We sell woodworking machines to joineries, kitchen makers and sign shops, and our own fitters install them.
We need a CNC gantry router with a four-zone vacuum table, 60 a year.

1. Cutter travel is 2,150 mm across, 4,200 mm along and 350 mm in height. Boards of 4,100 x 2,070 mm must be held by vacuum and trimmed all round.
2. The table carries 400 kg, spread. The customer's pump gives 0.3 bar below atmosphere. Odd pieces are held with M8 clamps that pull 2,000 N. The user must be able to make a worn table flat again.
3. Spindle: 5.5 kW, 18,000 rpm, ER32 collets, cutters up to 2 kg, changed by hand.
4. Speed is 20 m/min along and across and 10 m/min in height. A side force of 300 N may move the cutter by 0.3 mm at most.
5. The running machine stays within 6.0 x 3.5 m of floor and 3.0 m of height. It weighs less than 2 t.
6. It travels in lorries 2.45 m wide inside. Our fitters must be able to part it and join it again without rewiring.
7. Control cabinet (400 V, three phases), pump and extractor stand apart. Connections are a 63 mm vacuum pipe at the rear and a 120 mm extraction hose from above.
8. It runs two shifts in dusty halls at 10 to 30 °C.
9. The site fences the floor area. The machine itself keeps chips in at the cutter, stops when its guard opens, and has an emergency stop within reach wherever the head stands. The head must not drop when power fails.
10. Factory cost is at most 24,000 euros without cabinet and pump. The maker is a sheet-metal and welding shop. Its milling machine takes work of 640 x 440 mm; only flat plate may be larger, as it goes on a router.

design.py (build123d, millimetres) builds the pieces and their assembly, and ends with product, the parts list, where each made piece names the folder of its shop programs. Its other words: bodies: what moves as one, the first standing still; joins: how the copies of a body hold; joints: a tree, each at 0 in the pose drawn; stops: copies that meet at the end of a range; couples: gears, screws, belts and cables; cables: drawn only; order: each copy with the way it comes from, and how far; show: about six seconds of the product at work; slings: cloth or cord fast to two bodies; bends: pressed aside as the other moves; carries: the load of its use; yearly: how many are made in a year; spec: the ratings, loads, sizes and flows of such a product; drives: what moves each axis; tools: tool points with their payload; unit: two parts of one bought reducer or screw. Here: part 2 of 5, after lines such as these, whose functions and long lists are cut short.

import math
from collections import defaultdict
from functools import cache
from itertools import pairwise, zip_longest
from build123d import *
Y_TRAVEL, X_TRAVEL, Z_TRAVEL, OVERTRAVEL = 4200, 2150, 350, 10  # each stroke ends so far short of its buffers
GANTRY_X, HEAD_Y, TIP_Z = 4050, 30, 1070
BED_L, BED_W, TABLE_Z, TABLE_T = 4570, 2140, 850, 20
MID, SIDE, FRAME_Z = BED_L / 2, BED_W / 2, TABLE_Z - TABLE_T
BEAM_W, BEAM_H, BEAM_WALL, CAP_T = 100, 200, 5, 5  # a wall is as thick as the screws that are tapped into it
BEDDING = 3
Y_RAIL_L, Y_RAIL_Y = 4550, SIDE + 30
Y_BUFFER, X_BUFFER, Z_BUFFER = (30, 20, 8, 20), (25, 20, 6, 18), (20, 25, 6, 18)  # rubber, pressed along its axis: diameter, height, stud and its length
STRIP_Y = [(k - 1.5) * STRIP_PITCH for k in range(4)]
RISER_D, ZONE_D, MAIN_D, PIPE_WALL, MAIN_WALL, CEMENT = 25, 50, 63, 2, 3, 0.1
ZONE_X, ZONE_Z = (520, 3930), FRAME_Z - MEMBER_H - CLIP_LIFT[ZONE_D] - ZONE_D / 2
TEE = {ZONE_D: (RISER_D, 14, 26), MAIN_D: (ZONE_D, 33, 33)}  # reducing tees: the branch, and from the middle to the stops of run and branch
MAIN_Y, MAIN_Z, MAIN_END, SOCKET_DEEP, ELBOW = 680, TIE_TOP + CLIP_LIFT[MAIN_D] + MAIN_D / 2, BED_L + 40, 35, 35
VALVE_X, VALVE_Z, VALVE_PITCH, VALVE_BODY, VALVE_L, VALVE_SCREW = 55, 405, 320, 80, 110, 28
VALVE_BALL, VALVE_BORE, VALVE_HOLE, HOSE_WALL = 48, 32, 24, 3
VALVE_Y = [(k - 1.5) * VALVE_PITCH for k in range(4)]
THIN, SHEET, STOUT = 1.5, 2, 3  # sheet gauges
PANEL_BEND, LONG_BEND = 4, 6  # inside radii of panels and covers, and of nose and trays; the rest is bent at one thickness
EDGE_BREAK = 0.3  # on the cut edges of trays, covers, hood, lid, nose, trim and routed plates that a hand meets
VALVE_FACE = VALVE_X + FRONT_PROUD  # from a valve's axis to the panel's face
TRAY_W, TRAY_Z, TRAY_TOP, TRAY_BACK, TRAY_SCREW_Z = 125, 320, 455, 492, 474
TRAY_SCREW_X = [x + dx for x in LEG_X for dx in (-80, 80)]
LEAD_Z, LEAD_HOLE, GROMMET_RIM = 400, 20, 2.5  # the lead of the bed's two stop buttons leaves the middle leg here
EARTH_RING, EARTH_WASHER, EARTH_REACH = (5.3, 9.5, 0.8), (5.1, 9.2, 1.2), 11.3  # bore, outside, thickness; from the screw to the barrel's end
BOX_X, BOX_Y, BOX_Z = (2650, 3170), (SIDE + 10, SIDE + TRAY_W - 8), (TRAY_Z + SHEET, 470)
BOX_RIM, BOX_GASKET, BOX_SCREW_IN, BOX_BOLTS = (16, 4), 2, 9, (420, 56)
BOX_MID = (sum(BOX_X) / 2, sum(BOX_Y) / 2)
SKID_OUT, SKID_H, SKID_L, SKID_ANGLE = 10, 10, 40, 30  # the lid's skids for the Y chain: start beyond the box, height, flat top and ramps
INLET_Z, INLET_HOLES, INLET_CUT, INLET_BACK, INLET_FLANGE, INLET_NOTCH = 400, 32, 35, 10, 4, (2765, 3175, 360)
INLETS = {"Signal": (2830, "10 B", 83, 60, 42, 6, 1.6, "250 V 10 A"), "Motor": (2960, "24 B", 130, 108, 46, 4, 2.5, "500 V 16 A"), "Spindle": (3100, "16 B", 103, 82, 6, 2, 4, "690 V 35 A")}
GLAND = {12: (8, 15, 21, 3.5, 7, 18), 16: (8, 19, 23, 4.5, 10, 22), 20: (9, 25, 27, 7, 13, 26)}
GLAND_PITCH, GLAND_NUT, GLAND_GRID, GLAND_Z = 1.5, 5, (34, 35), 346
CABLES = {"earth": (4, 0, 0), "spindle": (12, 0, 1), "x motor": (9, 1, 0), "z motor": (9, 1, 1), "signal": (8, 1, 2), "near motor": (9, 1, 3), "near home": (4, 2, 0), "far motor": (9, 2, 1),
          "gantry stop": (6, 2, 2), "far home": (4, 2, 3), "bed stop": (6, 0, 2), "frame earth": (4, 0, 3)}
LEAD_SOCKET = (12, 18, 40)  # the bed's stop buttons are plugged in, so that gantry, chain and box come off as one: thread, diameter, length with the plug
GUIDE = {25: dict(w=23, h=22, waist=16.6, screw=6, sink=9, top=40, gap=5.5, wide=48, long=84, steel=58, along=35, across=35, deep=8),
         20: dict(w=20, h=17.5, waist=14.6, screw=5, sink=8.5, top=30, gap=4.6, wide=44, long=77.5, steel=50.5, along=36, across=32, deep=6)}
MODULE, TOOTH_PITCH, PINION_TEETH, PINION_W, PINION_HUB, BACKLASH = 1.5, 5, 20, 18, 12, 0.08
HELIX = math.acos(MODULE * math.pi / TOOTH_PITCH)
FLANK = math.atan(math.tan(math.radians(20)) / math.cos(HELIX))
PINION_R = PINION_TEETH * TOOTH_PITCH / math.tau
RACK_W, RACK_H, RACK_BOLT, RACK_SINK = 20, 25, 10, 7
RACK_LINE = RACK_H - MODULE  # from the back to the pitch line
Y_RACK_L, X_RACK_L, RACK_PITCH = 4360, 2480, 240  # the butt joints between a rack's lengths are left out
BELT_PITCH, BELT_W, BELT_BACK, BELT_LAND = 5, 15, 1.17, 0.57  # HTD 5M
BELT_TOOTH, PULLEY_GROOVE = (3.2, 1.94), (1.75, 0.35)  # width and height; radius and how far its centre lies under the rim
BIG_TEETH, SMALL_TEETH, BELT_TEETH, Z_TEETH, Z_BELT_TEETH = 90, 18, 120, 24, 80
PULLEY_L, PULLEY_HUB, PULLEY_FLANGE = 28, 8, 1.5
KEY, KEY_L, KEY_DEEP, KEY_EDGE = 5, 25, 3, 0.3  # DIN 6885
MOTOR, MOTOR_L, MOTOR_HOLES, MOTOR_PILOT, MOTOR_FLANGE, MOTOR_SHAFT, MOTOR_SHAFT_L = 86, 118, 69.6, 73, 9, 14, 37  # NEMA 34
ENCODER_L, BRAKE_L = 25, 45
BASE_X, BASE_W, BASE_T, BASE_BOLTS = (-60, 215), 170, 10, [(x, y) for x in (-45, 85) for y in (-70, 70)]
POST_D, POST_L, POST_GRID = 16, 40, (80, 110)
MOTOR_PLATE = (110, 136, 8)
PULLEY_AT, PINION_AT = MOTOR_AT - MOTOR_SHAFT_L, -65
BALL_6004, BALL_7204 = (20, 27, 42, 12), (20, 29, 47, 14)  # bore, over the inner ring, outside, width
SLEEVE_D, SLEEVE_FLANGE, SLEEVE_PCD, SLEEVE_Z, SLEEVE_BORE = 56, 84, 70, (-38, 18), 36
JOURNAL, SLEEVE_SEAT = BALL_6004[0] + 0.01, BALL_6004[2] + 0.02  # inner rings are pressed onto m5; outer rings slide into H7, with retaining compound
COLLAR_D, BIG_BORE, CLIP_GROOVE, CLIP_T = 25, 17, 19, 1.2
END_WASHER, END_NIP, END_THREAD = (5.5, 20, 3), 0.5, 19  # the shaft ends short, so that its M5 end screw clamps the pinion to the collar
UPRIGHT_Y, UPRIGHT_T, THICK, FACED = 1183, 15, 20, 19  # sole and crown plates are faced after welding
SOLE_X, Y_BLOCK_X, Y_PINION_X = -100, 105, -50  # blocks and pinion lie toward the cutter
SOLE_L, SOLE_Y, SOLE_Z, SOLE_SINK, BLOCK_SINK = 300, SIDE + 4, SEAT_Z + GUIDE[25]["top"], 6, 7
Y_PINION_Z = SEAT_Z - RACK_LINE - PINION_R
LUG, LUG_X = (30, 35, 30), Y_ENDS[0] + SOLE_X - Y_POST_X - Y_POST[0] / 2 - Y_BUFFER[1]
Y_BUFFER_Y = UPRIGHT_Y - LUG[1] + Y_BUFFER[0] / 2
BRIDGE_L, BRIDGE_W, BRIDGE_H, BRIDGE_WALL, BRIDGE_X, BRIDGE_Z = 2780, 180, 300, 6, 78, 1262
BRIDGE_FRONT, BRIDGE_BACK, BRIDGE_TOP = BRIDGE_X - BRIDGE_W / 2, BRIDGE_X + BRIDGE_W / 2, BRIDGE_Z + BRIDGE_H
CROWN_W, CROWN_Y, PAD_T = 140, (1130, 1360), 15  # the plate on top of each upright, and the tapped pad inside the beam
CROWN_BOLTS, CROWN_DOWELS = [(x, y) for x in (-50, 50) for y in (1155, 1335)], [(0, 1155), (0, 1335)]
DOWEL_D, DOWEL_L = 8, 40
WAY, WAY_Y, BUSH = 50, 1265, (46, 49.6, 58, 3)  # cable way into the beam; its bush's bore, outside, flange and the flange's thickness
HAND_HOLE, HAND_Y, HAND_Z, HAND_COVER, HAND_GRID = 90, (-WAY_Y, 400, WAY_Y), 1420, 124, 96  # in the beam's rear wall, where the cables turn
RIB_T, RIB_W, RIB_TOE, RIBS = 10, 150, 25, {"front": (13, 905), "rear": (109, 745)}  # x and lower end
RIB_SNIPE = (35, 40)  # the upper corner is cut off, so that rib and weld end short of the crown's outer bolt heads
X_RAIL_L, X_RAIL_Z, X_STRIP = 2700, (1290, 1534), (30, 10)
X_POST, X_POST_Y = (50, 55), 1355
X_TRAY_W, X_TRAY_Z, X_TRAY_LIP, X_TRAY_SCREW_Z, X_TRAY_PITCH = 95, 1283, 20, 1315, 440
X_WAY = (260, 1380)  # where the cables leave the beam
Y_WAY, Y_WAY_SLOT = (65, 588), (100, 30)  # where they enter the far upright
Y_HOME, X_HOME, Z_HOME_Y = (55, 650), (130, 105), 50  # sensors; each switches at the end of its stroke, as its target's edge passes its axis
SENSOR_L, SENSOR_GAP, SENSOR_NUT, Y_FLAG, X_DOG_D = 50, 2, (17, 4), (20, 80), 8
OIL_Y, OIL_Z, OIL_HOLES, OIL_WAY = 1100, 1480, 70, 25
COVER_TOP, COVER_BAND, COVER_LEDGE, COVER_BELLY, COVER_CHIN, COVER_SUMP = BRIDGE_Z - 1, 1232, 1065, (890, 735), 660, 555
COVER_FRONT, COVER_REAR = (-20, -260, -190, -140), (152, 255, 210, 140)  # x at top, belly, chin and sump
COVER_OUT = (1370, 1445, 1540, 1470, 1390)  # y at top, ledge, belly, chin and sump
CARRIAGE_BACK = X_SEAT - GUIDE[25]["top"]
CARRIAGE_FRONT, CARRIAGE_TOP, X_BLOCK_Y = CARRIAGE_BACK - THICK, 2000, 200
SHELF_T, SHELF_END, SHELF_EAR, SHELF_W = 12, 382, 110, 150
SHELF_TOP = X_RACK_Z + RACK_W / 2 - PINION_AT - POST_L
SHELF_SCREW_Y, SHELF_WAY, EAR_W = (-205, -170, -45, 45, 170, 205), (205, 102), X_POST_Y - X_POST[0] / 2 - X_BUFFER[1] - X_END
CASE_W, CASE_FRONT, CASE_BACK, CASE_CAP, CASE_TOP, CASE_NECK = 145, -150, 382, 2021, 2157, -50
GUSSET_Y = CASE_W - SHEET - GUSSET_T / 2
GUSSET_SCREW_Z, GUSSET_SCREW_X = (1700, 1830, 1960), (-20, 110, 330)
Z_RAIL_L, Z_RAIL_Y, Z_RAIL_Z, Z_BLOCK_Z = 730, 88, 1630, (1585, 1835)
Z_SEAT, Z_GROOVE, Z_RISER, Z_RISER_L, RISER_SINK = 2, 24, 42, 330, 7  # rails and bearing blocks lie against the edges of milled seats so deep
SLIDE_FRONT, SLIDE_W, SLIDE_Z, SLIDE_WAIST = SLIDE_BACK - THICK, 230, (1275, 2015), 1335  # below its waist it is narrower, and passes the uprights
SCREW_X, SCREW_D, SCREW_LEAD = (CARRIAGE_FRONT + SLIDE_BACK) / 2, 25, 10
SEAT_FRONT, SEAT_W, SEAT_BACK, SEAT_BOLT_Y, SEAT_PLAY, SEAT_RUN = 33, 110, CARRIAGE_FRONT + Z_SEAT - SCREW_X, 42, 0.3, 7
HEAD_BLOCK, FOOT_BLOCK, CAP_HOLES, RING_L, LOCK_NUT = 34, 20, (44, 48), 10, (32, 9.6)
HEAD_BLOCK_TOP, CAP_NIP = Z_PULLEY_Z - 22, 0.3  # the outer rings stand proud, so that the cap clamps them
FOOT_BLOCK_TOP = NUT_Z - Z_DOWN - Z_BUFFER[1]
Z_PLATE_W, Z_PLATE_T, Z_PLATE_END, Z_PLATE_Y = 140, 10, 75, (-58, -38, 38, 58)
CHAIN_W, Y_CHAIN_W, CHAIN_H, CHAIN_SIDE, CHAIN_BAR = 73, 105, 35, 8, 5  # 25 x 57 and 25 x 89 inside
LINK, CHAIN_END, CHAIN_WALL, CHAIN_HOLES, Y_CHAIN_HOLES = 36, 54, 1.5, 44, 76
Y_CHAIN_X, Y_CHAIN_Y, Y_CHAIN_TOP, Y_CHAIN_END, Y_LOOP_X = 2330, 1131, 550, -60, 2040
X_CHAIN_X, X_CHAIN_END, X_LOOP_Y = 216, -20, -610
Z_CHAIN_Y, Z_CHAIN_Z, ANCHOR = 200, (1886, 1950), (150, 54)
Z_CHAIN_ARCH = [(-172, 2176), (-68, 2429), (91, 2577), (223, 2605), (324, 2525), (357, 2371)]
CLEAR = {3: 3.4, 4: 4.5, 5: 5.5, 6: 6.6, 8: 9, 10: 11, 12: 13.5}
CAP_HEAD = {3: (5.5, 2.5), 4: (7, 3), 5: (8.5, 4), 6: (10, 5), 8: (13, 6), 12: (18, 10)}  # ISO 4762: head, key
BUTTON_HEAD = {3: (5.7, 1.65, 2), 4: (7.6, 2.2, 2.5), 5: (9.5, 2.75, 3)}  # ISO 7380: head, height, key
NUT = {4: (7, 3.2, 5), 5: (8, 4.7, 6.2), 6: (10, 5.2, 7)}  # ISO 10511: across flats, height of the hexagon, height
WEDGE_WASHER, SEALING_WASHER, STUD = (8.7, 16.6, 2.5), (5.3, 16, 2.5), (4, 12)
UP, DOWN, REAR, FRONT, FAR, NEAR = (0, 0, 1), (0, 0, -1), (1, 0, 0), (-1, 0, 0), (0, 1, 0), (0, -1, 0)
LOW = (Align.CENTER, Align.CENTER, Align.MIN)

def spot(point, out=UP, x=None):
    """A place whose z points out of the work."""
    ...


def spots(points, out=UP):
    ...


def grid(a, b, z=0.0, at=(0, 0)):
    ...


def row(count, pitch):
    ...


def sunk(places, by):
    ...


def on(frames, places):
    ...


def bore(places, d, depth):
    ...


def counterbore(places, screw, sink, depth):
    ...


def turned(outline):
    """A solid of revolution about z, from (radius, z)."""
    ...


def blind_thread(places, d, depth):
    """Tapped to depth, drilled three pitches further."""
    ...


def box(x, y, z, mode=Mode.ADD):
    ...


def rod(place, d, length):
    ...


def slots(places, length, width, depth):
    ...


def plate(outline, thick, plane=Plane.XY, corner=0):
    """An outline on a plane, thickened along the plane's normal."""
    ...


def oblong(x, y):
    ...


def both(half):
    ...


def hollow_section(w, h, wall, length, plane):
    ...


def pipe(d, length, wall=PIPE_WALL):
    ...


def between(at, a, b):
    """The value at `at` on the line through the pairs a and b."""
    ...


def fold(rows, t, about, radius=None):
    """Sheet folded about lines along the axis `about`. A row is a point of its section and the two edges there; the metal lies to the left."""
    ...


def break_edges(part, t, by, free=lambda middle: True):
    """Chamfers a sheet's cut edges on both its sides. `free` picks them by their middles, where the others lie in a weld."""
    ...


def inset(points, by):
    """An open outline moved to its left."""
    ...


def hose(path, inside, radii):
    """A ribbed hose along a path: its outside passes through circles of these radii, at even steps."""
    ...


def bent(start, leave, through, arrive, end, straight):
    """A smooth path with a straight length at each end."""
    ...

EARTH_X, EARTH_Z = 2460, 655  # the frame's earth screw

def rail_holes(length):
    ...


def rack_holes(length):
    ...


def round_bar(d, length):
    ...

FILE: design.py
def make_valve_body():
    """Spigot below, hose tail above; the stem and its mounting pad look along -x."""
    half, r, pad, spigot = VALVE_L / 2, VALVE_BODY / 2, VALVE_FACE - THIN, VALVE_Z - MAIN_Z - TEE[MAIN_D][2]
    with BuildPart() as part:
        add(turned([(0, -spigot), (ZONE_D / 2, -spigot), (ZONE_D / 2, -26), (33, -26), (r, -18), (r, 18), (31, 28), (31, half), (ZONE_D / 2, half), (ZONE_D / 2, half + SOCKET_DEEP), (0, half + SOCKET_DEEP)]))
        box((-pad, -32), both(14), both(VALVE_SCREW + 10))
        bore([spot((0, 0, half + SOCKET_DEEP))], VALVE_BORE, half + SOCKET_DEEP + spigot)
        Sphere(VALVE_BALL / 2 + 0.1, rotation=(0, 90, 0), mode=Mode.SUBTRACT)
        bore([spot((-pad, 0, 0), FRONT)], 16.1, pad)
        bore(spots([(-pad, 0, z) for z in both(VALVE_SCREW)], FRONT), 5, 15)
    return part.part


STEM_END, LEVER_FACE = spots([(-VALVE_FACE - x, 0, 0) for x in (19, 23)], FRONT)


def make_valve_ball():
    with BuildPart() as part:
        Sphere(VALVE_BALL / 2, rotation=(0, 90, 0))
        rod(spot((0, 0, 0), FRONT), 16, VALVE_FACE + 7)
        box((-VALVE_FACE - 19, -VALVE_FACE - 7), both(5), both(5))
        bore([spot((0, VALVE_BALL / 2, 0), FAR)], VALVE_BORE, VALVE_BALL)
        bore([STEM_END], 4, 10)
    return part.part


def make_valve_lever():
    with BuildPart() as part:
        rod(spot((-VALVE_FACE - 7, 0, 0), FRONT), 30, 16)
        with BuildSketch(Plane.YZ.offset(-VALVE_FACE - 23)):
            with Locations((-35, 0)):
                SlotCenterToCenter(70, 20)
        extrude(amount=10)
        box((-VALVE_FACE - 19, -VALVE_FACE - 7), both(5), both(5), Mode.SUBTRACT)
        bore([LEVER_FACE], CLEAR[4], 4)
    return part.part


def make_zone_hose(zone):
    """From the valve's tail to the zone pipe, whose mouth lies further out."""
    aside, top = STRIP_Y[zone] - VALVE_Y[zone], VALVE_Z + VALVE_L / 2
    path = bent((VALVE_X, 0, top), UP, [(150, 0.12 * aside, 585), (330, 0.7 * aside, 665)], REAR, (ZONE_X[0] + SOCKET_DEEP, aside, ZONE_Z), SOCKET_DEEP + 16)
    return hose(path, ZONE_D, [ZONE_D / 2 + HOSE_WALL + (k % 2) * 1.5 * (3 < k < 45) for k in range(49)])


def make_stop_button():
    """For a 22.3 hole; the collar seats on z = 0."""
    with BuildPart() as part:
        add(turned([(0, -13), (11, -13), (11, 0), (14.75, 0), (14.75, 10), (13.75, 11), (9.15, 11), (9.15, 5), (0, 5)]))
    return part.part


def make_stop_head():
    with BuildPart() as part:
        rod(Pos(0, 0, 20), 40, 19)
        fillet(part.edges().group_by(Axis.Z)[-1], 9)
        rod(Pos(0, 0, 10), 18, 10)
    return part.part


def make_stop_contacts():
    """The fixing ring with two opening contacts."""
    with BuildPart() as part:
        rod(Pos(0, 0, -19), 29, 19 - 2 * SHEET - 1)
        box(both(10), both(19), (-47, -19))
        bore([Pos(0, 0, 0)], 22, 16)
    return part.part


def make_stop_collar():
    with BuildPart() as part:
        pipe(60, 1, (60 - 22.3) / 2)
    return part.part


Y_CHAIN_FOOT = spots([(Y_CHAIN_X - CHAIN_END / 2, Y_CHAIN_Y + y, TRAY_Z + SHEET) for y in both(Y_CHAIN_HOLES / 2)])
BOX_FLOOR = spots(grid(*BOX_BOLTS, BOX_Z[0] + SHEET, BOX_MID))
TRAY_EARTH, FRAME_EARTH = spot((BOX_X[1] - 20, BOX_MID[1] - 20, BOX_Z[0] + SHEET), UP, FAR), spot((EARTH_X, SIDE, EARTH_Z), FAR, DOWN)


def make_y_tray(edge=EDGE_BREAK):
    with BuildPart() as part:
        fold([(y, z, 0, BED_L) for y, z in ((SIDE, TRAY_BACK), (SIDE, TRAY_Z), (SIDE + TRAY_W, TRAY_Z), (SIDE + TRAY_W, TRAY_TOP))], SHEET, "x", LONG_BEND)
        bore(spots([(x, SIDE, TRAY_SCREW_Z) for x in TRAY_SCREW_X], NEAR), CLEAR[4], SHEET)
        bore([spot((MID, SIDE, LEAD_Z), NEAR)], LEAD_HOLE + 2 * GROMMET_RIM + 3, SHEET)
        bore(Y_CHAIN_FOOT + sunk([*BOX_FLOOR, TRAY_EARTH], SHEET), CLEAR[5], SHEET)
        box(INLET_NOTCH[:2], (SIDE + TRAY_W - SHEET, SIDE + TRAY_W), (INLET_NOTCH[2], TRAY_TOP), Mode.SUBTRACT)
        break_edges(part, SHEET, edge)
    return part.part


def make_tray_end():
    """It closes the front; the rear is open, and chips are swept out there."""
    with BuildPart() as part:
        plate(oblong((SHEET, TRAY_W - SHEET), (SHEET, TRAY_TOP - TRAY_Z)), SHEET, corner=LONG_BEND)
    return part.part


def make_grommet(d, wall):
    """It is pushed in from one side, and its barb catches behind the wall."""
    inner, hole, flange = d / 2 - GROMMET_RIM, d / 2, d / 2 + GROMMET_RIM
    return turned([(inner, 2), (flange - 1, 2), (flange, 1), (flange, 0), (hole, 0), (hole, -wall), (hole + 0.7, -wall), (hole - 0.5, -wall - 3), (inner, -wall - 3)])


def make_earth_lug():
    hole, ring, thick = EARTH_RING
    with BuildPart() as part:
        with BuildSketch():
            Circle(ring / 2)
            Rectangle(7, 3.4, align=(Align.MIN, Align.CENTER))
            Circle(hole / 2, mode=Mode.SUBTRACT)
        extrude(amount=thick)
        rod(spot((EARTH_REACH, 0, 2), FRONT), 4, 4.8)  # crimp barrel
        bore([spot((EARTH_REACH, 0, 2), REAR)], 2.4, 4)
    return part.part


INLET_AT = {name: spot((size[0], BOX_Y[1], INLET_Z), FAR) for name, size in INLETS.items()}
GLANDS = {name: spot((BOX_X[0], BOX_MID[1] + (column - 1) * GLAND_GRID[0], GLAND_Z + tier * GLAND_GRID[1]), FRONT) for name, (_, column, tier) in CABLES.items()}
GLAND_SIZE = {name: min(size for size, gland in GLAND.items() if gland[4] >= d) for name, (d, *_) in CABLES.items()}
LID_SIZE = (BOX_X[1] - BOX_X[0], BOX_Y[1] - BOX_Y[0])
LID_SCREWS = [(x, y) for x in row(6, 100) for y in both(LID_SIZE[1] / 2 - BOX_SCREW_IN)]


def inlet_screws(name, z=0.0):
    return spots(grid(INLETS[name][2], INLET_HOLES, z))


def make_inlet_box():
    """Its floor and both ends, with the glands in front; the walls and the rim are welded on all round."""
    (front, rear), (low, high) = BOX_X, BOX_Z
    with BuildPart() as part:
        fold([(x, z, BOX_Y[0] + SHEET, BOX_Y[1] - SHEET) for x, z in ((front, high), (front, low), (rear, low), (rear, high))], SHEET, "y")
        bore([*BOX_FLOOR, TRAY_EARTH], CLEAR[5], SHEET)
        for name, place in GLANDS.items():
            bore([place], GLAND_SIZE[name] + 0.2, SHEET)
    return part.part


def box_wall(y):
    plate(oblong(BOX_X, BOX_Z), SHEET, Plane.XZ.offset(-y), corner=SHEET)


def make_box_wall():
    with BuildPart() as part:
        box_wall(BOX_Y[0] + SHEET)
    return part.part


def make_inlet_wall():
    with BuildPart() as part:
        box_wall(BOX_Y[1])
        for name, place in INLET_AT.items():
            bore(on(place, inlet_screws(name)), CLEAR[4], SHEET)
            with BuildSketch(Plane(place)):
                RectangleRounded(INLETS[name][3], INLET_CUT, 3)
            extrude(amount=-SHEET, mode=Mode.SUBTRACT)
    return part.part


def lid_plate(thick, hole, frame):
    with BuildPart() as part:
        with BuildSketch():
            RectangleRounded(*LID_SIZE, SHEET)
            RectangleRounded(*[size - 2 * frame for size in LID_SIZE], 6, mode=Mode.SUBTRACT)
        extrude(amount=thick)
        bore(spots([(*p, thick) for p in LID_SCREWS]), hole, thick)
    return part.part


def make_box_rim():
    return lid_plate(BOX_RIM[1], 4, BOX_RIM[0])


def make_box_gasket():
    return lid_plate(BOX_GASKET, CLEAR[4], BOX_RIM[0])


def make_box_lid(edge=EDGE_BREAK):
    """Each end is folded into a skid. The Y chain's upper run sags onto them, and glides clear of the screw heads and the cut edges."""
    foot, ramp = LID_SIZE[0] / 2 + SKID_OUT, SKID_H / math.tan(math.radians(SKID_ANGLE))
    skid = [(foot, 0), (foot + ramp, SKID_H), (foot + ramp + SKID_L, SKID_H), (foot + 2 * ramp + SKID_L, 0)]
    with BuildPart() as part:
        fold([(side * x, z, *both(LID_SIZE[1] / 2)) for side in (-1, 1) for x, z in skid[::side]], SHEET, "y", PANEL_BEND)
        front, *_, rear = part.faces().sort_by(Axis.X)
        fillet([corner for end in (front, rear) for corner in end.edges().filter_by(Axis.Y, reverse=True)], SHEET)
        bore(spots([(*p, SHEET) for p in LID_SCREWS]), CLEAR[4], SHEET)
        break_edges(part, SHEET, edge)
    return part.part


def make_inlet(name):
    """A keyed panel housing with its locking pegs and a male insert: the live contacts are in the cabinet's plug, and covered."""
    _, _, holes, cut, pins, rows, pin, _ = INLETS[name]
    half, columns = holes / 2 - 5, math.ceil(pins / rows)
    with BuildPart() as part:
        plate(oblong(both(holes / 2 + 5), both(INLET_HOLES / 2 + 5.5)), INLET_FLANGE, corner=4)
        box(both(half), both(21), (INLET_FLANGE, 29))
        box(both(cut / 2 - 2), both(INLET_CUT / 2 - 1.5), (-INLET_BACK, 0))
        box(both(half - 3), both(18), (12, 29), Mode.SUBTRACT)
        box((half - 7, half - 3), (12, 18), (12, 29))
        for x in both(half / 2):
            rod(spot((x, 21, 20), FAR), 6, 5)
            rod(spot((x, -21, 20), NEAR), 6, 5)
        with Locations(*[(x, y, 12) for x in row(columns, (cut - 12) / columns) for y in row(rows, 27 / rows)][:pins]):
            Cylinder(pin / 2, 10, align=LOW)
        bore(inlet_screws(name, INLET_FLANGE), CLEAR[4], INLET_FLANGE)
    return part.part


def hexagon(flats, high):
    with BuildSketch() as outline:
        RegularPolygon(flats / 2, 6, major_radius=False)
    extrude(outline.sketch, amount=high)


def make_gland(size):
    """Its hexagon seats on z = 0."""
    reach, flats, high, _, cable, _ = GLAND[size]
    with BuildPart() as part:
        hexagon(flats, GLAND_NUT)
        add(turned([(0, -reach), (size / 2, -reach), (size / 2, 1), (flats / 2 - 0.5, 1), (flats / 2 - 0.5, high - 4), (cable / 2 + 1, high), (0, high)]))
        bore([Pos(0, 0, high)], cable, high + reach)
    return part.part


def make_gland_nut(size):
    with BuildPart() as part:
        hexagon(GLAND[size][5], GLAND_NUT)
        bore([Pos(0, 0, GLAND_NUT)], size, GLAND_NUT)
    return part.part


def make_lead_socket():
    """A round panel socket with the lead's plug screwed into it."""
    size, d, length = LEAD_SOCKET
    return turned([(0, -GLAND[size][0]), (size / 2, -GLAND[size][0]), (size / 2, 0), (d / 2, 0), (d / 2, 4), (7.5, 4), (7.5, length - 10), (4.5, length), (0, length)])


# ================================================================ standard parts
def make_cap_screw(d, length):
    head, key = CAP_HEAD[d]
    with BuildPart() as part:
        add(turned([(0, -length), (0.4 * d, -length), (d / 2, 0.1 * d - length), (d / 2, 0), (head / 2, 0), (head / 2, 0.9 * d), (head / 2 - 0.1 * d, d), (0, d)]))
        with BuildSketch(Plane.XY.offset(d)):
            RegularPolygon(key / 2, 6, major_radius=False)
        extrude(amount=-0.55 * d, mode=Mode.SUBTRACT)
    return part.part


def make_button_screw(d, length):
    head, high, key = BUTTON_HEAD[d]
    with BuildPart() as part:
        add(turned([(0, -length), (0.4 * d, -length), (d / 2, 0.1 * d - length), (d / 2, 0), (head / 2, 0), (head / 2, 0.15 * high), (0.42 * head, 0.55 * high), (0.65 * key, high), (0, high)]))
        with BuildSketch(Plane.XY.offset(high)):
            RegularPolygon(key / 2, 6, major_radius=False)
        extrude(amount=-0.6 * high, mode=Mode.SUBTRACT)
    return part.part


def make_set_screw(d, length):
    with BuildPart() as part:
        add(turned([(0, -length), (0.38 * d, -length), (d / 2, 0.12 * d - length), (d / 2, 0), (0, 0)]))
        with BuildSketch():
            RegularPolygon(d / 4, 6, major_radius=False)
        extrude(amount=-0.5 * d, mode=Mode.SUBTRACT)
    return part.part


def make_nut(d):
    flats, body, high = NUT[d]
    with BuildPart() as part:
        hexagon(flats, body)
        rod(Pos(), 0.94 * flats, high)  # the collar with the nylon ring
        bore([Pos(0, 0, high)], d, high)
    return part.part


def make_washer(hole, outside, thick):
    with BuildPart() as part:
        pipe(outside, thick, (outside - hole) / 2)
    return part.part


def make_stud():
    d, length = STUD
    return turned([(0, 0), (d / 2, 0), (d / 2, length - 0.1 * d), (0.4 * d, length), (0, length)])


def make_dowel():
    return turned([(0, 0), (0.4 * DOWEL_D, 0), (DOWEL_D / 2, 0.8), (DOWEL_D / 2, DOWEL_L - 0.8), (0.4 * DOWEL_D, DOWEL_L), (0, DOWEL_L)])


def make_key():
    with BuildPart() as part:
        with BuildSketch():
            SlotOverall(KEY_L, KEY)
        extrude(amount=KEY)
        chamfer(part.edges().filter_by(Axis.Z, reverse=True), KEY_EDGE)
    return part.part


def shaft_keyway(d, z):
    slots([spot((d / 2, 0, z), REAR, UP)], KEY_L, KEY, KEY_DEEP)


def hub_bore(d, z, set_at):
    """The bore with its keyway, and the M4 thread of the set screw over it."""
    bore([Pos(0, 0, z[1])], d, z[1] - z[0])
    box((0, d / 2 + 2.3), both(KEY / 2), z, Mode.SUBTRACT)
    bore([spot((d / 2, 0, set_at), FRONT)], 4, 15)


def make_inner_ring(size):
    return turned(oblong((size[0] / 2, size[1] / 2), (0, size[3])))


def make_outer_ring(size):
    inner, outer, wide = size[1] / 2 + 0.1, size[2] / 2, size[3]
    return turned([(inner, 0.3), (outer - 3.5, 0.3), (outer - 3.5, 0), (outer, 0), (outer, wide), (outer - 3.5, wide), (outer - 3.5, wide - 0.3), (inner, wide - 0.3)])


def make_circlip():
    inner = CLIP_GROOVE / 2
    with BuildPart() as part:
        with BuildSketch():
            with Locations((0, 0.5)):
                Circle(inner + 2.1)
            with Locations((0, -inner)):
                Rectangle(11.6, 8)
            Circle(inner + 4, mode=Mode.INTERSECT)
            Circle(inner, mode=Mode.SUBTRACT)
            with Locations((0, -inner)):
                Rectangle(3.6, 10, mode=Mode.SUBTRACT)
            with Locations((-3.8, -10.9), (3.8, -10.9)):
                Circle(1, mode=Mode.SUBTRACT)
        extrude(amount=CLIP_T)
    return part.part


def make_buffer(d, length, stud, reach):
    return turned([(0, -reach), (stud / 2, -reach), (stud / 2, 0), (d / 2, 0), (d / 2, length - 2), (d / 2 - 2, length), (0, length)])


def make_sensor():
    """An M12 inductive switch that looks along -z from z = 0."""
    return turned([(0, 0), (5.2, 0), (5.2, 1), (6, 1), (6, SENSOR_L - 8), (5, SENSOR_L - 8), (5, SENSOR_L), (0, SENSOR_L)])


def make_sensor_nut():
    with BuildPart() as part:
        hexagon(*SENSOR_NUT)
        bore([Pos(0, 0, SENSOR_NUT[1])], 12, SENSOR_NUT[1])
    return part.part


def rail_section(size, play=0.0):
    g = GUIDE[size]
    w, waist, h = g["w"] / 2 + play, g["waist"] / 2 + play, g["h"]
    half = [(w, 0), (w, 0.45 * h), (waist, 0.58 * h), (waist, 0.68 * h), (w, 0.8 * h), (w, 0.95 * h + play), (w - 0.05 * h, h + play)]
    return half + [(-y, z) for y, z in half[::-1]]


def rail_screws(size, length):
    return spots([(x, 0, GUIDE[size]["h"] - GUIDE[size]["sink"]) for x in rail_holes(length)])


def make_rail(size, length):
    g = GUIDE[size]
    with BuildPart() as part:
        plate(rail_section(size), length, Plane.YZ.offset(-length / 2))
        counterbore(sunk(rail_screws(size, length), -g["sink"]), g["screw"], g["sink"], g["h"])
    return part.part


def block_holes(size):
    return spots(grid(GUIDE[size]["along"], GUIDE[size]["across"], GUIDE[size]["top"]))


def make_block(size):
    g = GUIDE[size]
    with BuildPart() as part:
        box(both(g["steel"] / 2), both(g["wide"] / 2), (g["gap"], g["top"]))
        box(both(g["long"] / 2), both(g["wide"] / 2 - 0.7), (g["gap"], g["top"] - 1.7))  # end caps with wipers
        with BuildSketch(Plane.YZ):
            Polygon(*rail_section(size, 0.15), align=None)
        extrude(amount=g["long"], both=True, mode=Mode.SUBTRACT)
        bore(block_holes(size), g["screw"], g["deep"])
    return part.part


def rack_screws(length):
    return spots([(x, RACK_BOLT - RACK_LINE, RACK_W / 2 - RACK_SINK) for x in rack_holes(length)])


def make_rack(length):
    """Left-handed. The pitch line is the x axis, the teeth point along y, and each end lies in a gap."""
    tip, root = [TOOTH_PITCH / 4 - h * math.tan(FLANK) for h in (MODULE, -1.25 * MODULE)]
    tooth = [(-root, -1.25 * MODULE), (-tip, MODULE), (tip, MODULE), (root, -1.25 * MODULE)]
    teeth = [(x + dx, y) for x in row(length // TOOTH_PITCH, TOOTH_PITCH) for dx, y in tooth]
    outline = [(-length / 2, -RACK_LINE), (-length / 2, -1.25 * MODULE), *teeth, (length / 2, -1.25 * MODULE), (length / 2, -RACK_LINE)]
    slant = Vector(math.tan(HELIX), 0, 1)
    with BuildPart() as part:
        add(Solid.extrude(Face(Wire.make_polygon([Vector(p) - slant * (RACK_W / 2) for p in outline])), slant * RACK_W))
        counterbore(sunk(rack_screws(length), -RACK_SINK), 6, RACK_SINK, RACK_W)
    return part.part


def make_pinion():
    """Right-handed; a tooth points along x at the middle of the face, which is z = 0."""
    base, root, tip = PINION_R * math.cos(FLANK), PINION_R - 1.25 * MODULE, PINION_R + MODULE
    twist = PINION_W * math.tan(HELIX) / PINION_R

    def point(k, r, side):
        roll = math.acos(min(base / r, 1))
        half = (TOOTH_PITCH / 2 - BACKLASH) / (2 * PINION_R) + math.tan(FLANK) - FLANK - math.tan(roll) + roll
        turn = k * math.tau / PINION_TEETH + side * half - twist / 2
        return r * math.cos(turn), r * math.sin(turn), -PINION_W / 2

    edges = []
    for k in range(PINION_TEETH):
        edges += [Edge.make_line(point(k, root, -1), point(k, base, -1)), Edge.make_spline([point(k, base + (tip - base) * f, -1) for f in (0, 0.1, 0.3, 0.6, 1)]),
                  Edge.make_line(point(k, tip, -1), point(k, tip, 1)), Edge.make_spline([point(k, base + (tip - base) * f, 1) for f in (1, 0.6, 0.3, 0.1, 0)]),
                  Edge.make_line(point(k, base, 1), point(k, root, 1)), Edge.make_line(point(k, root, 1), point(k + 1, root, -1))]
    with BuildPart() as part:
        add(Solid.extrude_linear_with_rotation(Face(Wire(edges)), (0, 0, -PINION_W / 2), (0, 0, PINION_W), math.degrees(twist)))
        rod(Pos(0, 0, PINION_W / 2), 27, PINION_HUB)
        hub_bore(MOTOR_SHAFT, (-PINION_W / 2, PINION_W / 2 + PINION_HUB), PINION_W / 2 + 4)
    return part.part


def pitch_radius(teeth):
    return teeth * BELT_PITCH / math.tau


@cache
def belt_layout(first, second, teeth):
    """Centre distance, the slant of the runs, and where a tooth of the belt lies on each pulley (degrees)."""
    r1, r2, apart = pitch_radius(first), pitch_radius(second), teeth * BELT_PITCH / 4
    for _ in range(40):
        slant = math.asin((r1 - r2) / apart)
        apart += (teeth * BELT_PITCH - 2 * apart * math.cos(slant) - r1 * (math.pi + 2 * slant) - r2 * (math.pi - 2 * slant)) / 2
    top = math.pi / 2 - slant
    return apart, slant, math.degrees(top + BELT_PITCH / 2 / r1), math.degrees(top - (BELT_PITCH / 2 - apart * math.cos(slant)) % BELT_PITCH / r2)


REDUCER, Z_BELT = (BIG_TEETH, SMALL_TEETH, BELT_TEETH), (Z_TEETH, Z_TEETH, Z_BELT_TEETH)
MOTOR_X, Z_MOTOR_X = belt_layout(*REDUCER)[0], SCREW_X + belt_layout(*Z_BELT)[0]


def make_belt(first, second, teeth):
    apart, slant, *_ = belt_layout(first, second, teeth)
    r1, r2, run = pitch_radius(first), pitch_radius(second), apart * math.cos(slant)
    wrap = r2 * (math.pi - 2 * slant)

    def point(s, out):
        on_second = min(max(s - run, 0), wrap)
        turn = math.pi / 2 - slant - on_second / r2 - max(s - 2 * run - wrap, 0) / r1
        share = min(s / run, 1) - min(max(s - run - wrap, 0) / run, 1)
        r = r1 + (r2 - r1) * share + out
        return apart * share + r * math.cos(turn), r * math.sin(turn)

    back = [point(s, BELT_BACK) for s in (0, run, run + wrap / 2, run + wrap, 2 * run + wrap)]
    wide, high = BELT_TOOTH
    cogs = [[point((k + 0.5) * BELT_PITCH + s, -BELT_LAND - deep) for s, deep in ((wide / 2, 0), (0, high), (-wide / 2, 0))] for k in reversed(range(teeth))]
    inside = [edge for cog, following in pairwise(cogs + cogs[:1]) for edge in (Edge.make_three_point_arc(*cog), Edge.make_line(cog[2], following[0]))]
    with BuildPart() as part:
        with BuildSketch():
            with BuildLine():
                Line(back[0], back[1])
                ThreePointArc(*back[1:4])
                Line(back[3], back[4])
                ThreePointArc(back[4], (-r1 - BELT_BACK, 0), back[0])
            make_face()
            add(Face(Wire(inside)), mode=Mode.SUBTRACT)
        extrude(amount=BELT_W / 2, both=True)
    return part.part


def make_pulley(teeth, d, phase):
    outside, hub = pitch_radius(teeth) - BELT_LAND, d + 16
    with BuildPart() as part:
        with BuildSketch(Plane.XY.offset(PULLEY_HUB)):
            Circle(outside)
            with PolarLocations(outside - PULLEY_GROOVE[1], teeth, phase):
                Circle(PULLEY_GROOVE[0], mode=Mode.SUBTRACT)
        extrude(amount=PULLEY_L - PULLEY_HUB)
        rod(Pos(), hub, PULLEY_HUB)
        for z in (PULLEY_HUB, PULLEY_L - PULLEY_FLANGE):
            rod(Pos(0, 0, z), 2 * outside + 5, PULLEY_FLANGE)
        hub_bore(d, (0, PULLEY_L), PULLEY_HUB / 2 + 1)
        if teeth > 60:
            bore([Rot(0, 0, 60 * k) * Pos(43, 0, PULLEY_L) for k in range(6)], 34, PULLEY_L)
    return part.part


def make_motor(brake=0):
    """The flange lies on z = 0 and the body below; behind it the brake, if any, and the encoder."""
    half, end = MOTOR / 2, MOTOR_L + brake
    with BuildPart() as part:
        box(both(half), both(half), (-end, 0))
        chamfer(part.edges().filter_by(Axis.Z), 6)
        with BuildSketch(Plane.XY.offset(-MOTOR_FLANGE)):
            with PolarLocations(MOTOR_HOLES / math.sqrt(2) + 10, 4, 45):
                SlotCenterToCenter(20, 14)
        extrude(amount=-end, mode=Mode.SUBTRACT)
        rod(Pos(), MOTOR_PILOT, 2)
        rod(Pos(0, 0, -end - ENCODER_L), 76, ENCODER_L)
        rod(spot((half, 0, 20 - MOTOR_L), REAR), 20, 12)  # socket of motor and encoder
        bore([Pos(0, 0, 2)], MOTOR_SHAFT + 0.2, 42)
        bore(spots(grid(MOTOR_HOLES, MOTOR_HOLES)), 6.5, MOTOR_FLANGE)
    return part.part


def make_motor_shaft():
    with BuildPart() as part:
        rod(Pos(0, 0, -39.9), MOTOR_SHAFT, MOTOR_SHAFT_L + 39.9)
        chamfer(part.edges().group_by(Axis.Z)[-1], 0.5)
        shaft_keyway(MOTOR_SHAFT, MOTOR_SHAFT_L - PULLEY_L / 2)
    return part.part


# ================================================================ belt reducer
SLEEVE_BOLTS = [Rot(0, 0, 45 + 90 * k) * Pos(SLEEVE_PCD / 2, 0, SLEEVE_Z[1]) for k in range(4)]
POSTS = spots(grid(*POST_GRID, BASE_T, (MOTOR_X, 0)))
SHAFT_KEYS = ((MOTOR_SHAFT, PINION_AT + PINION_HUB / 2), (BIG_BORE, PULLEY_AT + PULLEY_L / 2))
SHAFT_END = PINION_AT - PINION_W / 2 + END_NIP


def make_reducer_base():
    with BuildPart() as part:
        plate(oblong(BASE_X, both(BASE_W / 2)), BASE_T, corner=10)
        bore([Pos(0, 0, BASE_T)], SLEEVE_D + 0.4, BASE_T)
        bore(sunk(SLEEVE_BOLTS, SLEEVE_Z[1] - BASE_T), 6, BASE_T)
        bore(POSTS, 8, BASE_T)
        slots(spots([(x, y, BASE_T) for x, y in BASE_BOLTS]), 15, CLEAR[8], BASE_T)  # the mesh is set here
    return part.part


def make_bearing_sleeve():
    (low, high), seat, wide = SLEEVE_Z, SLEEVE_SEAT / 2, BALL_6004[3]
    outside = [(SLEEVE_D / 2 - 1, low), (SLEEVE_D / 2, low + 1), (SLEEVE_D / 2, BASE_T), (SLEEVE_FLANGE / 2, BASE_T), (SLEEVE_FLANGE / 2, high - 0.5), (SLEEVE_FLANGE / 2 - 0.5, high)]
    inside = [(seat + 0.5, high), (seat, high - 0.5), (seat, high - wide), (SLEEVE_BORE / 2, high - wide), (SLEEVE_BORE / 2, low + wide), (seat, low + wide), (seat, low + 0.5), (seat + 0.5, low)]
    with BuildPart() as part:
        add(turned(outside + inside))
        bore(SLEEVE_BOLTS, CLEAR[6], high - BASE_T)
    return part.part


def make_pinion_shaft():
    end, collar, top = SHAFT_END, PINION_AT + PINION_W / 2 + PINION_HUB, PULLEY_AT + PULLEY_L
    small, journal, big, groove = MOTOR_SHAFT / 2, JOURNAL / 2, BIG_BORE / 2, SLEEVE_Z[1]
    with BuildPart() as part:
        add(turned([(0, end), (small - 0.5, end), (small, end + 0.5), (small, collar), (COLLAR_D / 2, collar), (COLLAR_D / 2, SLEEVE_Z[0]), (journal, SLEEVE_Z[0]),
                    (journal, groove), (CLIP_GROOVE / 2, groove), (CLIP_GROOVE / 2, groove + 1.3), (journal, groove + 1.3), (journal, PULLEY_AT - 0.5), (journal - 0.5, PULLEY_AT),
                    (big, PULLEY_AT), (big, top - 0.5), (big - 0.5, top), (0, top)]))
        for d, z in SHAFT_KEYS:
            shaft_keyway(d, z)
        blind_thread([spot((0, 0, end), DOWN)], 5, END_THREAD)
    return part.part


def make_post():
    inner, outer = CLEAR[8] / 2, POST_D / 2
    return turned([(inner, 0), (outer, 0), (outer, POST_L - 0.5), (outer - 0.5, POST_L), (inner, POST_L)])


def motor_seat(x, top):
    bore([Pos(x, 0, top)], MOTOR_PILOT + 0.3, top)
    bore(spots(grid(MOTOR_HOLES, MOTOR_HOLES, top, (x, 0))), 6, top)


def make_motor_plate():
    long, wide, thick = MOTOR_PLATE
    with BuildPart() as part:
        plate(oblong(both(long / 2), both(wide / 2)), thick, corner=8)
        motor_seat(0, thick)
        slots(spots(grid(*POST_GRID, thick)), 15, CLEAR[8], thick)  # the belt is tightened here
    return part.part


# ================================================================ gantry
CROWN_Z = BRIDGE_Z - FACED
FRONT_LINE = [(COVER_FRONT[0], COVER_TOP), (COVER_FRONT[0], COVER_BAND), *[(COVER_FRONT[1], z) for z in COVER_BELLY], (COVER_FRONT[2], COVER_CHIN), (COVER_FRONT[3], COVER_CHIN), (COVER_FRONT[3], COVER_SUMP)]
REAR_LINE = [(COVER_REAR[3], COVER_SUMP), (COVER_REAR[3], COVER_CHIN), (COVER_REAR[2], COVER_CHIN), *[(COVER_REAR[1], z) for z in COVER_BELLY[::-1]], (COVER_REAR[0], COVER_TOP)]
FRONT_IN, REAR_IN = inset(FRONT_LINE, THIN), inset(REAR_LINE, THIN)

Y_CHAIN_BRACKET = [(Y_CHAIN_END - dx, Y_CHAIN_TOP + 32) for dx in (5, CHAIN_END - 5)]
GANTRY_EARTH = [spot((90, UPRIGHT_Y, 622), NEAR, FRONT), spot((112, UPRIGHT_Y + UPRIGHT_T, 660), FAR, DOWN)]  # from the bed, and on to the head
OIL_WAYS = [(SOLE_X + x, SOLE_Z - 12) for x in both(Y_BLOCK_X + 36)]  # to the blocks' outer end caps
GANTRY_STOP = spot((0, COVER_OUT[2], sum(COVER_BELLY) / 2), FAR)  # the far drive cover's stop button, which the hood never covers; the near cover has its like


def edge_screws(line, marks, y):
    """Places on an outline in the x-z plane: (leg, share of its length)."""
    places = []
    for leg, share in marks:
        a, b = [Vector(x, y, z) for x, z in line[leg:leg + 2]]
        places.append(spot(a + (b - a) * share, tuple(Vector(FAR).cross(b - a).normalized()), FAR))
    return places


def front_screws(y):
    return edge_screws(FRONT_LINE, [(1, 0.1), (1, 0.9), (2, 0.5), (5, 0.6)], y)


def rear_screws(y):
    return edge_screws(REAR_LINE, [(0, 0.4), (3, 0.5), (4, 0.85)], y)


def make_side_plate():
    """It stands between y = 0 and its thickness; every hole goes through or lies in the middle, so it serves both sides."""
    floor, top = COVER_SUMP + THIN + 1, between(CROWN_Z, REAR_IN[-2][::-1], REAR_IN[-1][::-1])
    outline = [(FRONT_IN[0][0], CROWN_Z), *FRONT_IN[1:-1], (FRONT_IN[-1][0], floor), (REAR_IN[0][0], floor), *REAR_IN[1:-1], (top, CROWN_Z)]
    face = lambda points: spots([(x, 0, z) for x, z in points], NEAR)
    with BuildPart() as part:
        plate(outline, UPRIGHT_T, Plane.XZ.offset(-UPRIGHT_T), corner=PANEL_BEND + 1)
        bore(face([(Y_PINION_X, Y_PINION_Z)]), SLEEVE_D + 14, UPRIGHT_T)
        bore(face([(Y_PINION_X + y, Y_PINION_Z + x) for x, y in BASE_BOLTS]), 8, UPRIGHT_T)
        bore(face([Y_HOME]), 12, UPRIGHT_T)
        bore(face(Y_CHAIN_BRACKET + [(p.position.X, p.position.Z) for p in GANTRY_EARTH]), 5, UPRIGHT_T)
        bore(face(OIL_WAYS), 9, UPRIGHT_T)
        slots(face([Y_WAY]), *Y_WAY_SLOT, UPRIGHT_T)
        blind_thread(sunk(front_screws(UPRIGHT_T / 2) + rear_screws(UPRIGHT_T / 2), THIN), 5, 11)
    return part.part


def make_sole_plate():
    with BuildPart() as part:
        box(both(SOLE_L / 2), (SOLE_Y - Y_RAIL_Y, UPRIGHT_Y - Y_RAIL_Y), (0, FACED))
        counterbore(on([Pos(x, 0, FACED - GUIDE[25]["top"]) for x in both(Y_BLOCK_X)], block_holes(25)), 6, SOLE_SINK, FACED)
    return part.part


def crown_holes(top, depth, bolt):
    bore(spots([(x, y, top) for x, y in CROWN_BOLTS]), bolt, depth)
    bore(spots([(x, y, top) for x, y in CROWN_DOWELS]), DOWEL_D, depth)
    bore([Pos(0, WAY_Y, top)], WAY, depth)


def make_crown_plate():
    with BuildPart() as part:
        plate(oblong(both(CROWN_W / 2), CROWN_Y), FACED, corner=3)
        crown_holes(FACED, FACED, CLEAR[12])
    return part.part


def make_beam_pad():
    with BuildPart() as part:
        plate(oblong(both(CROWN_W / 2), CROWN_Y), PAD_T, corner=3)
        crown_holes(PAD_T, PAD_T, 12)
    return part.part


def make_cable_bush():
    """It hangs by its flange from z = 0, and lines pad, wall and crown plate."""
    (inner, outer, flange), thick, low = [d / 2 for d in BUSH[:3]], BUSH[3], -PAD_T - BRIDGE_WALL - FACED
    return turned([(inner, low), (outer - 0.5, low), (outer, low + 0.5), (outer, 0), (flange, 0), (flange, thick), (inner + 2, thick), (inner, thick - 2)])


def rib(low):
    with BuildPart() as part:
        plate([(0, low), (RIB_TOE, low), (RIB_W, CROWN_Z - RIB_SNIPE[1]), (RIB_W - RIB_SNIPE[0], CROWN_Z), (0, CROWN_Z)], RIB_T, Plane.YZ.offset(-RIB_T / 2))
    return part.part


def make_front_rib():
    return rib(RIBS["front"][1])


def make_rear_rib():
    return rib(RIBS["rear"][1])


def make_stop_lug():
    """It carries a buffer; its end toward +y is welded to the upright."""
    with BuildPart() as part:
        Box(*LUG)
        bore([spot((LUG[0] / 2, Y_BUFFER_Y - UPRIGHT_Y + LUG[1] / 2, 0), REAR)], Y_BUFFER[2], LUG[0])
    return part.part


def make_x_stop_post():
    return round_bar(*X_POST)


X_DOGS = spots([(X_HOME[0], X_HOME[1] + y, BRIDGE_TOP) for y in both((X_TRAVEL + CAP_HEAD[X_DOG_D][0]) / 2)])  # home at the near end, limit at the far
HAND_HOLES = spots([(BRIDGE_BACK, y, HAND_Z) for y in HAND_Y], REAR)
HAND_SCREWS = spots(grid(HAND_GRID, HAND_GRID))
X_TRAY_SCREWS = spots([(BRIDGE_BACK, y, X_TRAY_SCREW_Z) for y in row(7, X_TRAY_PITCH)], REAR)
OIL_SCREWS = spots([(BRIDGE_BACK, OIL_Y + y, OIL_Z) for y in both(OIL_HOLES / 2)], REAR)
BEAM_WAYS = {WAY: spot((BRIDGE_BACK, *X_WAY), REAR), OIL_WAY: spot((BRIDGE_BACK, OIL_Y, OIL_Z - 130), REAR)}
X_CHAIN_FOOT = spots([(X_CHAIN_X + x, -CHAIN_END / 2, X_TRAY_Z + SHEET) for x in both(CHAIN_HOLES / 2)])


def make_gantry_beam():
    with BuildPart() as part:
        hollow_section(BRIDGE_W, BRIDGE_H, BRIDGE_WALL, BRIDGE_L - 2 * CAP_T, Plane((BRIDGE_X, 0, BRIDGE_Z + BRIDGE_H / 2), REAR, NEAR))
        for side in (-1, 1):
            bore(spots([(BRIDGE_X + x, side * y, BRIDGE_Z) for x, y in CROWN_BOLTS], DOWN), CLEAR[12], BRIDGE_WALL)
            bore(spots([(BRIDGE_X + x, side * y, BRIDGE_Z) for x, y in CROWN_DOWELS], DOWN), DOWEL_D, BRIDGE_WALL)
            bore([spot((BRIDGE_X, side * WAY_Y, BRIDGE_Z), DOWN)], WAY, BRIDGE_WALL)
        bore(X_DOGS, X_DOG_D, BRIDGE_WALL)
        bore(HAND_HOLES, HAND_HOLE, BRIDGE_WALL)
        bore(X_TRAY_SCREWS + OIL_SCREWS + on(HAND_HOLES, HAND_SCREWS), 5, BRIDGE_WALL)
        for d, place in BEAM_WAYS.items():
            bore([place], d, BRIDGE_WALL)
    return part.part


def make_gantry_cap():
    with BuildPart() as part:
        plate(oblong(both(BRIDGE_W / 2), both(BRIDGE_H / 2)), CAP_T, corner=2 * BRIDGE_WALL)
    return part.part


def make_hand_cover():
    with BuildPart() as part:
        plate(oblong(both(HAND_COVER / 2), both(HAND_COVER / 2)), SHEET, corner=12)
        bore(sunk(HAND_SCREWS, -SHEET), CLEAR[5], SHEET)
    return part.part


def strip(length, holes):
    """Its top is at z = 0."""
    with BuildPart() as part:
        box(both(length / 2), both(X_STRIP[0] / 2), (-X_STRIP[1], 0))
        bore(spots([(x, 0, 0) for x in holes]), 6, X_STRIP[1])
    return part.part


def make_rail_strip():
    return strip(X_RAIL_L, rail_holes(X_RAIL_L))


def make_rack_strip():
    return strip(X_RACK_L, rack_holes(X_RACK_L))


def strip_bedding(length, holes, datum):
    """It lies on a strip, and has its shoulder toward -y."""
    with BuildPart() as part:
        box(both(length / 2), both(X_STRIP[0] / 2), (0, BEDDING))
        box(both(length / 2), (-X_STRIP[0] / 2, -datum), (BEDDING, 2 * BEDDING))
        bore(spots([(x, 0, BEDDING) for x in holes]), CLEAR[6], BEDDING)
    return part.part


def make_x_rail_bedding():
    return strip_bedding(X_RAIL_L, rail_holes(X_RAIL_L), GUIDE[25]["w"] / 2)


def make_x_rack_bedding():
    return strip_bedding(X_RACK_L, rack_holes(X_RACK_L), RACK_BOLT)


def make_x_tray(edge=EDGE_BREAK):
    out = BRIDGE_BACK + X_TRAY_W
    with BuildPart() as part:
        fold([(x, z, *both(BRIDGE_L / 2)) for x, z in ((BRIDGE_BACK, X_TRAY_SCREW_Z + 13), (BRIDGE_BACK, X_TRAY_Z), (out, X_TRAY_Z), (out, X_TRAY_Z + X_TRAY_LIP))], SHEET, "y", LONG_BEND)
        bore(sunk(X_TRAY_SCREWS, -SHEET), CLEAR[5], SHEET)
        bore(X_CHAIN_FOOT, CLEAR[5], SHEET)
        break_edges(part, SHEET, edge)
    return part.part


Y_CHAIN_HEAD = spots([(Y_CHAIN_END - CHAIN_END / 2, Y_CHAIN_Y + y, Y_CHAIN_TOP) for y in both(Y_CHAIN_HOLES / 2)], DOWN)


def make_chain_bracket():
    edges = (Y_CHAIN_END - CHAIN_END - 6, Y_CHAIN_END + 6)
    with BuildPart() as part:
        fold([(y, z, *edges) for y, z in ((Y_CHAIN_Y - Y_CHAIN_W / 2, Y_CHAIN_TOP), (UPRIGHT_Y, Y_CHAIN_TOP), (UPRIGHT_Y, Y_CHAIN_TOP + 45))], STOUT, "x")
        bore(spots([(x, UPRIGHT_Y, z) for x, z in Y_CHAIN_BRACKET], FAR), CLEAR[5], STOUT)
        bore(Y_CHAIN_HEAD, CLEAR[5], STOUT)
    return part.part


def slope_x(line, z):
    """Where the upper slope of the cover's front or rear passes the height z."""
    a, b = (line[1], line[2]) if line[0][1] > line[-1][1] else line[-2:]
    return between(z, a[::-1], b[::-1])


def cover_rows(line):
    """The front or rear sheet, from its top down: it reaches from the upright's inner face to the cover's face."""
    top, ledge, belly, chin, sump = COVER_OUT
    step = (slope_x(line, COVER_LEDGE), COVER_LEDGE)
    line = line if line[0][1] > line[-1][1] else line[::-1]
    points = [*line[:-5], step, step, *line[-5:-1], line[-2], line[-1]]
    return [(*p, UPRIGHT_Y, out) for p, out in zip(points, [top] * (len(line) - 4) + [ledge, belly, belly, chin, chin, sump, sump])]


def cover_rim(middle):
    """The edges along the upright and under the beam; the others lie in the cover's welded corners."""
    return middle.Y < UPRIGHT_Y + THIN or middle.Z > COVER_TOP - THIN


def make_far_cover_front(edge=EDGE_BREAK):
    with BuildPart() as part:
        fold(cover_rows(FRONT_LINE), THIN, "y", PANEL_BEND)
        bore(front_screws(UPRIGHT_Y + UPRIGHT_T / 2), CLEAR[5], THIN)
        break_edges(part, THIN, edge, cover_rim)
    return part.part


def make_far_cover_rear(edge=EDGE_BREAK):
    with BuildPart() as part:
        fold(cover_rows(REAR_LINE)[::-1], THIN, "y", PANEL_BEND)
        bore(rear_screws(UPRIGHT_Y + UPRIGHT_T / 2), CLEAR[5], THIN)
        break_edges(part, THIN, edge, cover_rim)
    return part.part


def cover_face(edge):
    """It lies between front and rear, and folds under the sump."""
    top, ledge, belly, chin, sump = COVER_OUT
    slope = lambda z, play=0.0: (slope_x(FRONT_IN, z) + play, slope_x(REAR_IN, z) - play)
    narrow, wide = (FRONT_IN[-1][0], REAR_IN[0][0]), (FRONT_IN[2][0], REAR_IN[3][0])
    jaw = (COVER_FRONT[2] + 2 * THIN, COVER_REAR[2] - 2 * THIN)
    rows = [(UPRIGHT_Y, COVER_SUMP, *narrow), (sump, COVER_SUMP, *narrow), (sump, COVER_CHIN, *narrow), (chin, COVER_CHIN, *narrow),
            (chin, COVER_CHIN, *jaw), (belly, COVER_BELLY[1], wide[0] + 1, wide[1] - 1), (belly, COVER_BELLY[1], *wide), (belly, COVER_BELLY[0], *wide),
            (belly, COVER_BELLY[0], *slope(COVER_BELLY[0], 0.1)), (ledge, COVER_LEDGE, *slope(COVER_LEDGE, 0.1)), (top, COVER_LEDGE, *slope(COVER_LEDGE, 0.1)),
            (top, FRONT_IN[1][1], FRONT_IN[1][0] + 0.2, slope(FRONT_IN[1][1])[1] - 0.1), (top, COVER_TOP, FRONT_IN[0][0] + 0.2, slope(COVER_TOP)[1] - 0.1)]
    with BuildPart(mode=Mode.PRIVATE) as part:
        fold(rows, THIN, "x", PANEL_BEND)
        break_edges(part, THIN, edge, cover_rim)
    return part.part


def make_far_cover_face(edge=EDGE_BREAK):
    with BuildPart() as part:
        add(cover_face(edge))
        bore([GANTRY_STOP], 22.3, THIN)
    return part.part


def make_near_cover_front(edge=EDGE_BREAK):
    return mirror(make_far_cover_front(edge), Plane.XZ)


def make_near_cover_rear(edge=EDGE_BREAK):
    return mirror(make_far_cover_rear(edge), Plane.XZ)


def make_near_cover_face(edge=EDGE_BREAK):
    return mirror(make_far_cover_face(edge), Plane.XZ)


def make_oil_pump():
    """A hand pump on its tank; its back lies on x = 0."""
    with BuildPart() as part:
        box((0, 5), both(OIL_HOLES / 2 + 10), (-20, 12))
        box((0, 75), both(42), (-95, -12))
        fillet(part.edges().filter_by(Axis.Z).group_by(Axis.X)[-1], 12)
        rod(Pos(42, 0, -12), 26, 35)
        box((30, 100), both(6), (23, 29))
        bore(spots([(5, y, 0) for y in both(OIL_HOLES / 2)], REAR), CLEAR[5], 5)
    return part.part


def chain(path, floors, wide=CHAIN_W, holes=CHAIN_HOLES):
    """A cable chain along a path in the x-y plane. Each end link is open, with a floor on its left (1) or right (-1) and two screw holes."""
    half, inner = CHAIN_H / 2, wide / 2 - CHAIN_SIDE
    count = round((path.length - 2 * CHAIN_END) / LINK)
    pitch = (path.length - 2 * CHAIN_END) / count
    pins = [CHAIN_END + k * pitch for k in range(count + 1)]

    def point(s, out):
        way = path % (s / path.length)
        return tuple(path @ (s / path.length) + Vector(-way.Y, way.X) * out)[:2]

    edge = [(0, half), *[(s + ds, out) for s in pins for ds, out in ((-3, half), (0, half - 7), (3, half))], (path.length, half)]
    # The ribbed side plates and bars are drawn as their two faces
    bars = [(s + 7, s + pitch - 7, side, half - sink) for s in pins[:-1] for side in (-1, 1) for sink in (0.6, CHAIN_BAR - CHAIN_WALL)]
    bars += [(0, CHAIN_END - 7, floors[0], half), (path.length - CHAIN_END + 7, path.length, floors[1], half)]
    with BuildPart() as part:
        for z in (-wide / 2, -inner - CHAIN_WALL, inner, wide / 2 - CHAIN_WALL):
            plate([point(s, -out) for s, out in edge] + [point(s, out) for s, out in edge[::-1]], CHAIN_WALL, Plane.XY.offset(z))
        add([Solid.extrude(Face(Wire.make_polygon([(*point(s, side * out), CHAIN_WALL - wide / 2) for s, out in ((a, top - CHAIN_WALL), (b, top - CHAIN_WALL), (b, top), (a, top))])), (0, 0, wide - 2 * CHAIN_WALL))
             for a, b, side, top in bars])
        for s, side in ((CHAIN_END / 2, floors[0]), (path.length - CHAIN_END / 2, floors[1])):
            out = Vector(point(s, side)) - Vector(point(s, 0))
            bore([spot((*point(s, side * half), z), tuple(out), UP) for z in both(holes / 2)], CLEAR[5], CHAIN_WALL)
    return part.part


def loop(start, end, turn, low, high):
    """The path of a chain that lies on a tray, turns up and comes back."""
    bulge = math.copysign((high - low) / 2, turn - start)
    return Wire([Edge.make_line((start, low), (turn, low)), Edge.make_three_point_arc((turn, low), (turn + bulge, (low + high) / 2), (turn, high)), Edge.make_line((turn, high), (end, high))])


Y_CHAIN_Z = (TRAY_Z + SHEET + CHAIN_H / 2, Y_CHAIN_TOP - CHAIN_H / 2)
X_CHAIN_Z = (X_TRAY_Z + SHEET + CHAIN_H / 2, SHELF_TOP - SHELF_T - CHAIN_H / 2)
Z_CHAIN_X = (SLIDE_FRONT - STOUT - CHAIN_H / 2, CASE_BACK - CHAIN_H / 2)
Y_CHAIN_PATH, X_CHAIN_PATH = loop(Y_CHAIN_X, GANTRY_X + Y_CHAIN_END, Y_LOOP_X, *Y_CHAIN_Z), loop(0, HEAD_Y + X_CHAIN_END, X_LOOP_Y, *X_CHAIN_Z)
Z_CHAIN_PATH = bent((Z_CHAIN_X[0], Z_CHAIN_Z[0]), FAR, Z_CHAIN_ARCH, NEAR, (Z_CHAIN_X[1], Z_CHAIN_Z[1]), CHAIN_END + 10)


def make_y_chain():
    return chain(Y_CHAIN_PATH, (1, 1), Y_CHAIN_W, Y_CHAIN_HOLES)


def make_x_chain():
    return chain(X_CHAIN_PATH, (1, 1))


def make_z_chain():
    return chain(Z_CHAIN_PATH, (-1, 1))


# ================================================================ carriage
X_BLOCKS = [spot((CARRIAGE_BACK + GUIDE[25]["top"], y, z), FRONT, FAR) for z in X_RAIL_Z for y in both(X_BLOCK_Y)]
Z_RAILS = [spot((CARRIAGE_FRONT + Z_SEAT, y, Z_RAIL_Z), FRONT, UP) for y in both(Z_RAIL_Y)]
Z_BLOCKS = [spot((CARRIAGE_FRONT + Z_SEAT, y, z), FRONT, UP) for y in both(Z_RAIL_Y) for z in Z_BLOCK_Z]
SHELF_SCREWS = spots([(CARRIAGE_FRONT, y, SHELF_TOP - SHELF_T / 2) for y in SHELF_SCREW_Y], FRONT)
GUSSET_SCREWS = spots([(CARRIAGE_FRONT, y, z) for y in both(GUSSET_Y) for z in GUSSET_SCREW_Z], FRONT)
GUSSET_FOOT_SCREWS = spots([(x, y, SHELF_TOP - SHELF_T) for y in both(GUSSET_Y) for x in GUSSET_SCREW_X], DOWN)
BLOCK_SEATS = [(top - high / 2, high + 2 * SEAT_RUN) for top, high in ((HEAD_BLOCK_TOP, HEAD_BLOCK), (FOOT_BLOCK_TOP, FOOT_BLOCK))]  # middle and length; the corners lie beyond the blocks
RAIL_DATUM = Z_RAIL_Y - GUIDE[20]["w"] / 2
SEAT_SCREWS = spots([(CARRIAGE_BACK, y, z) for z, _ in BLOCK_SEATS for y in both(SEAT_BOLT_Y)], REAR)
Z_PLATE_SCREWS = spots([(CARRIAGE_FRONT + THICK / 2, y, CARRIAGE_TOP) for y in Z_PLATE_Y])
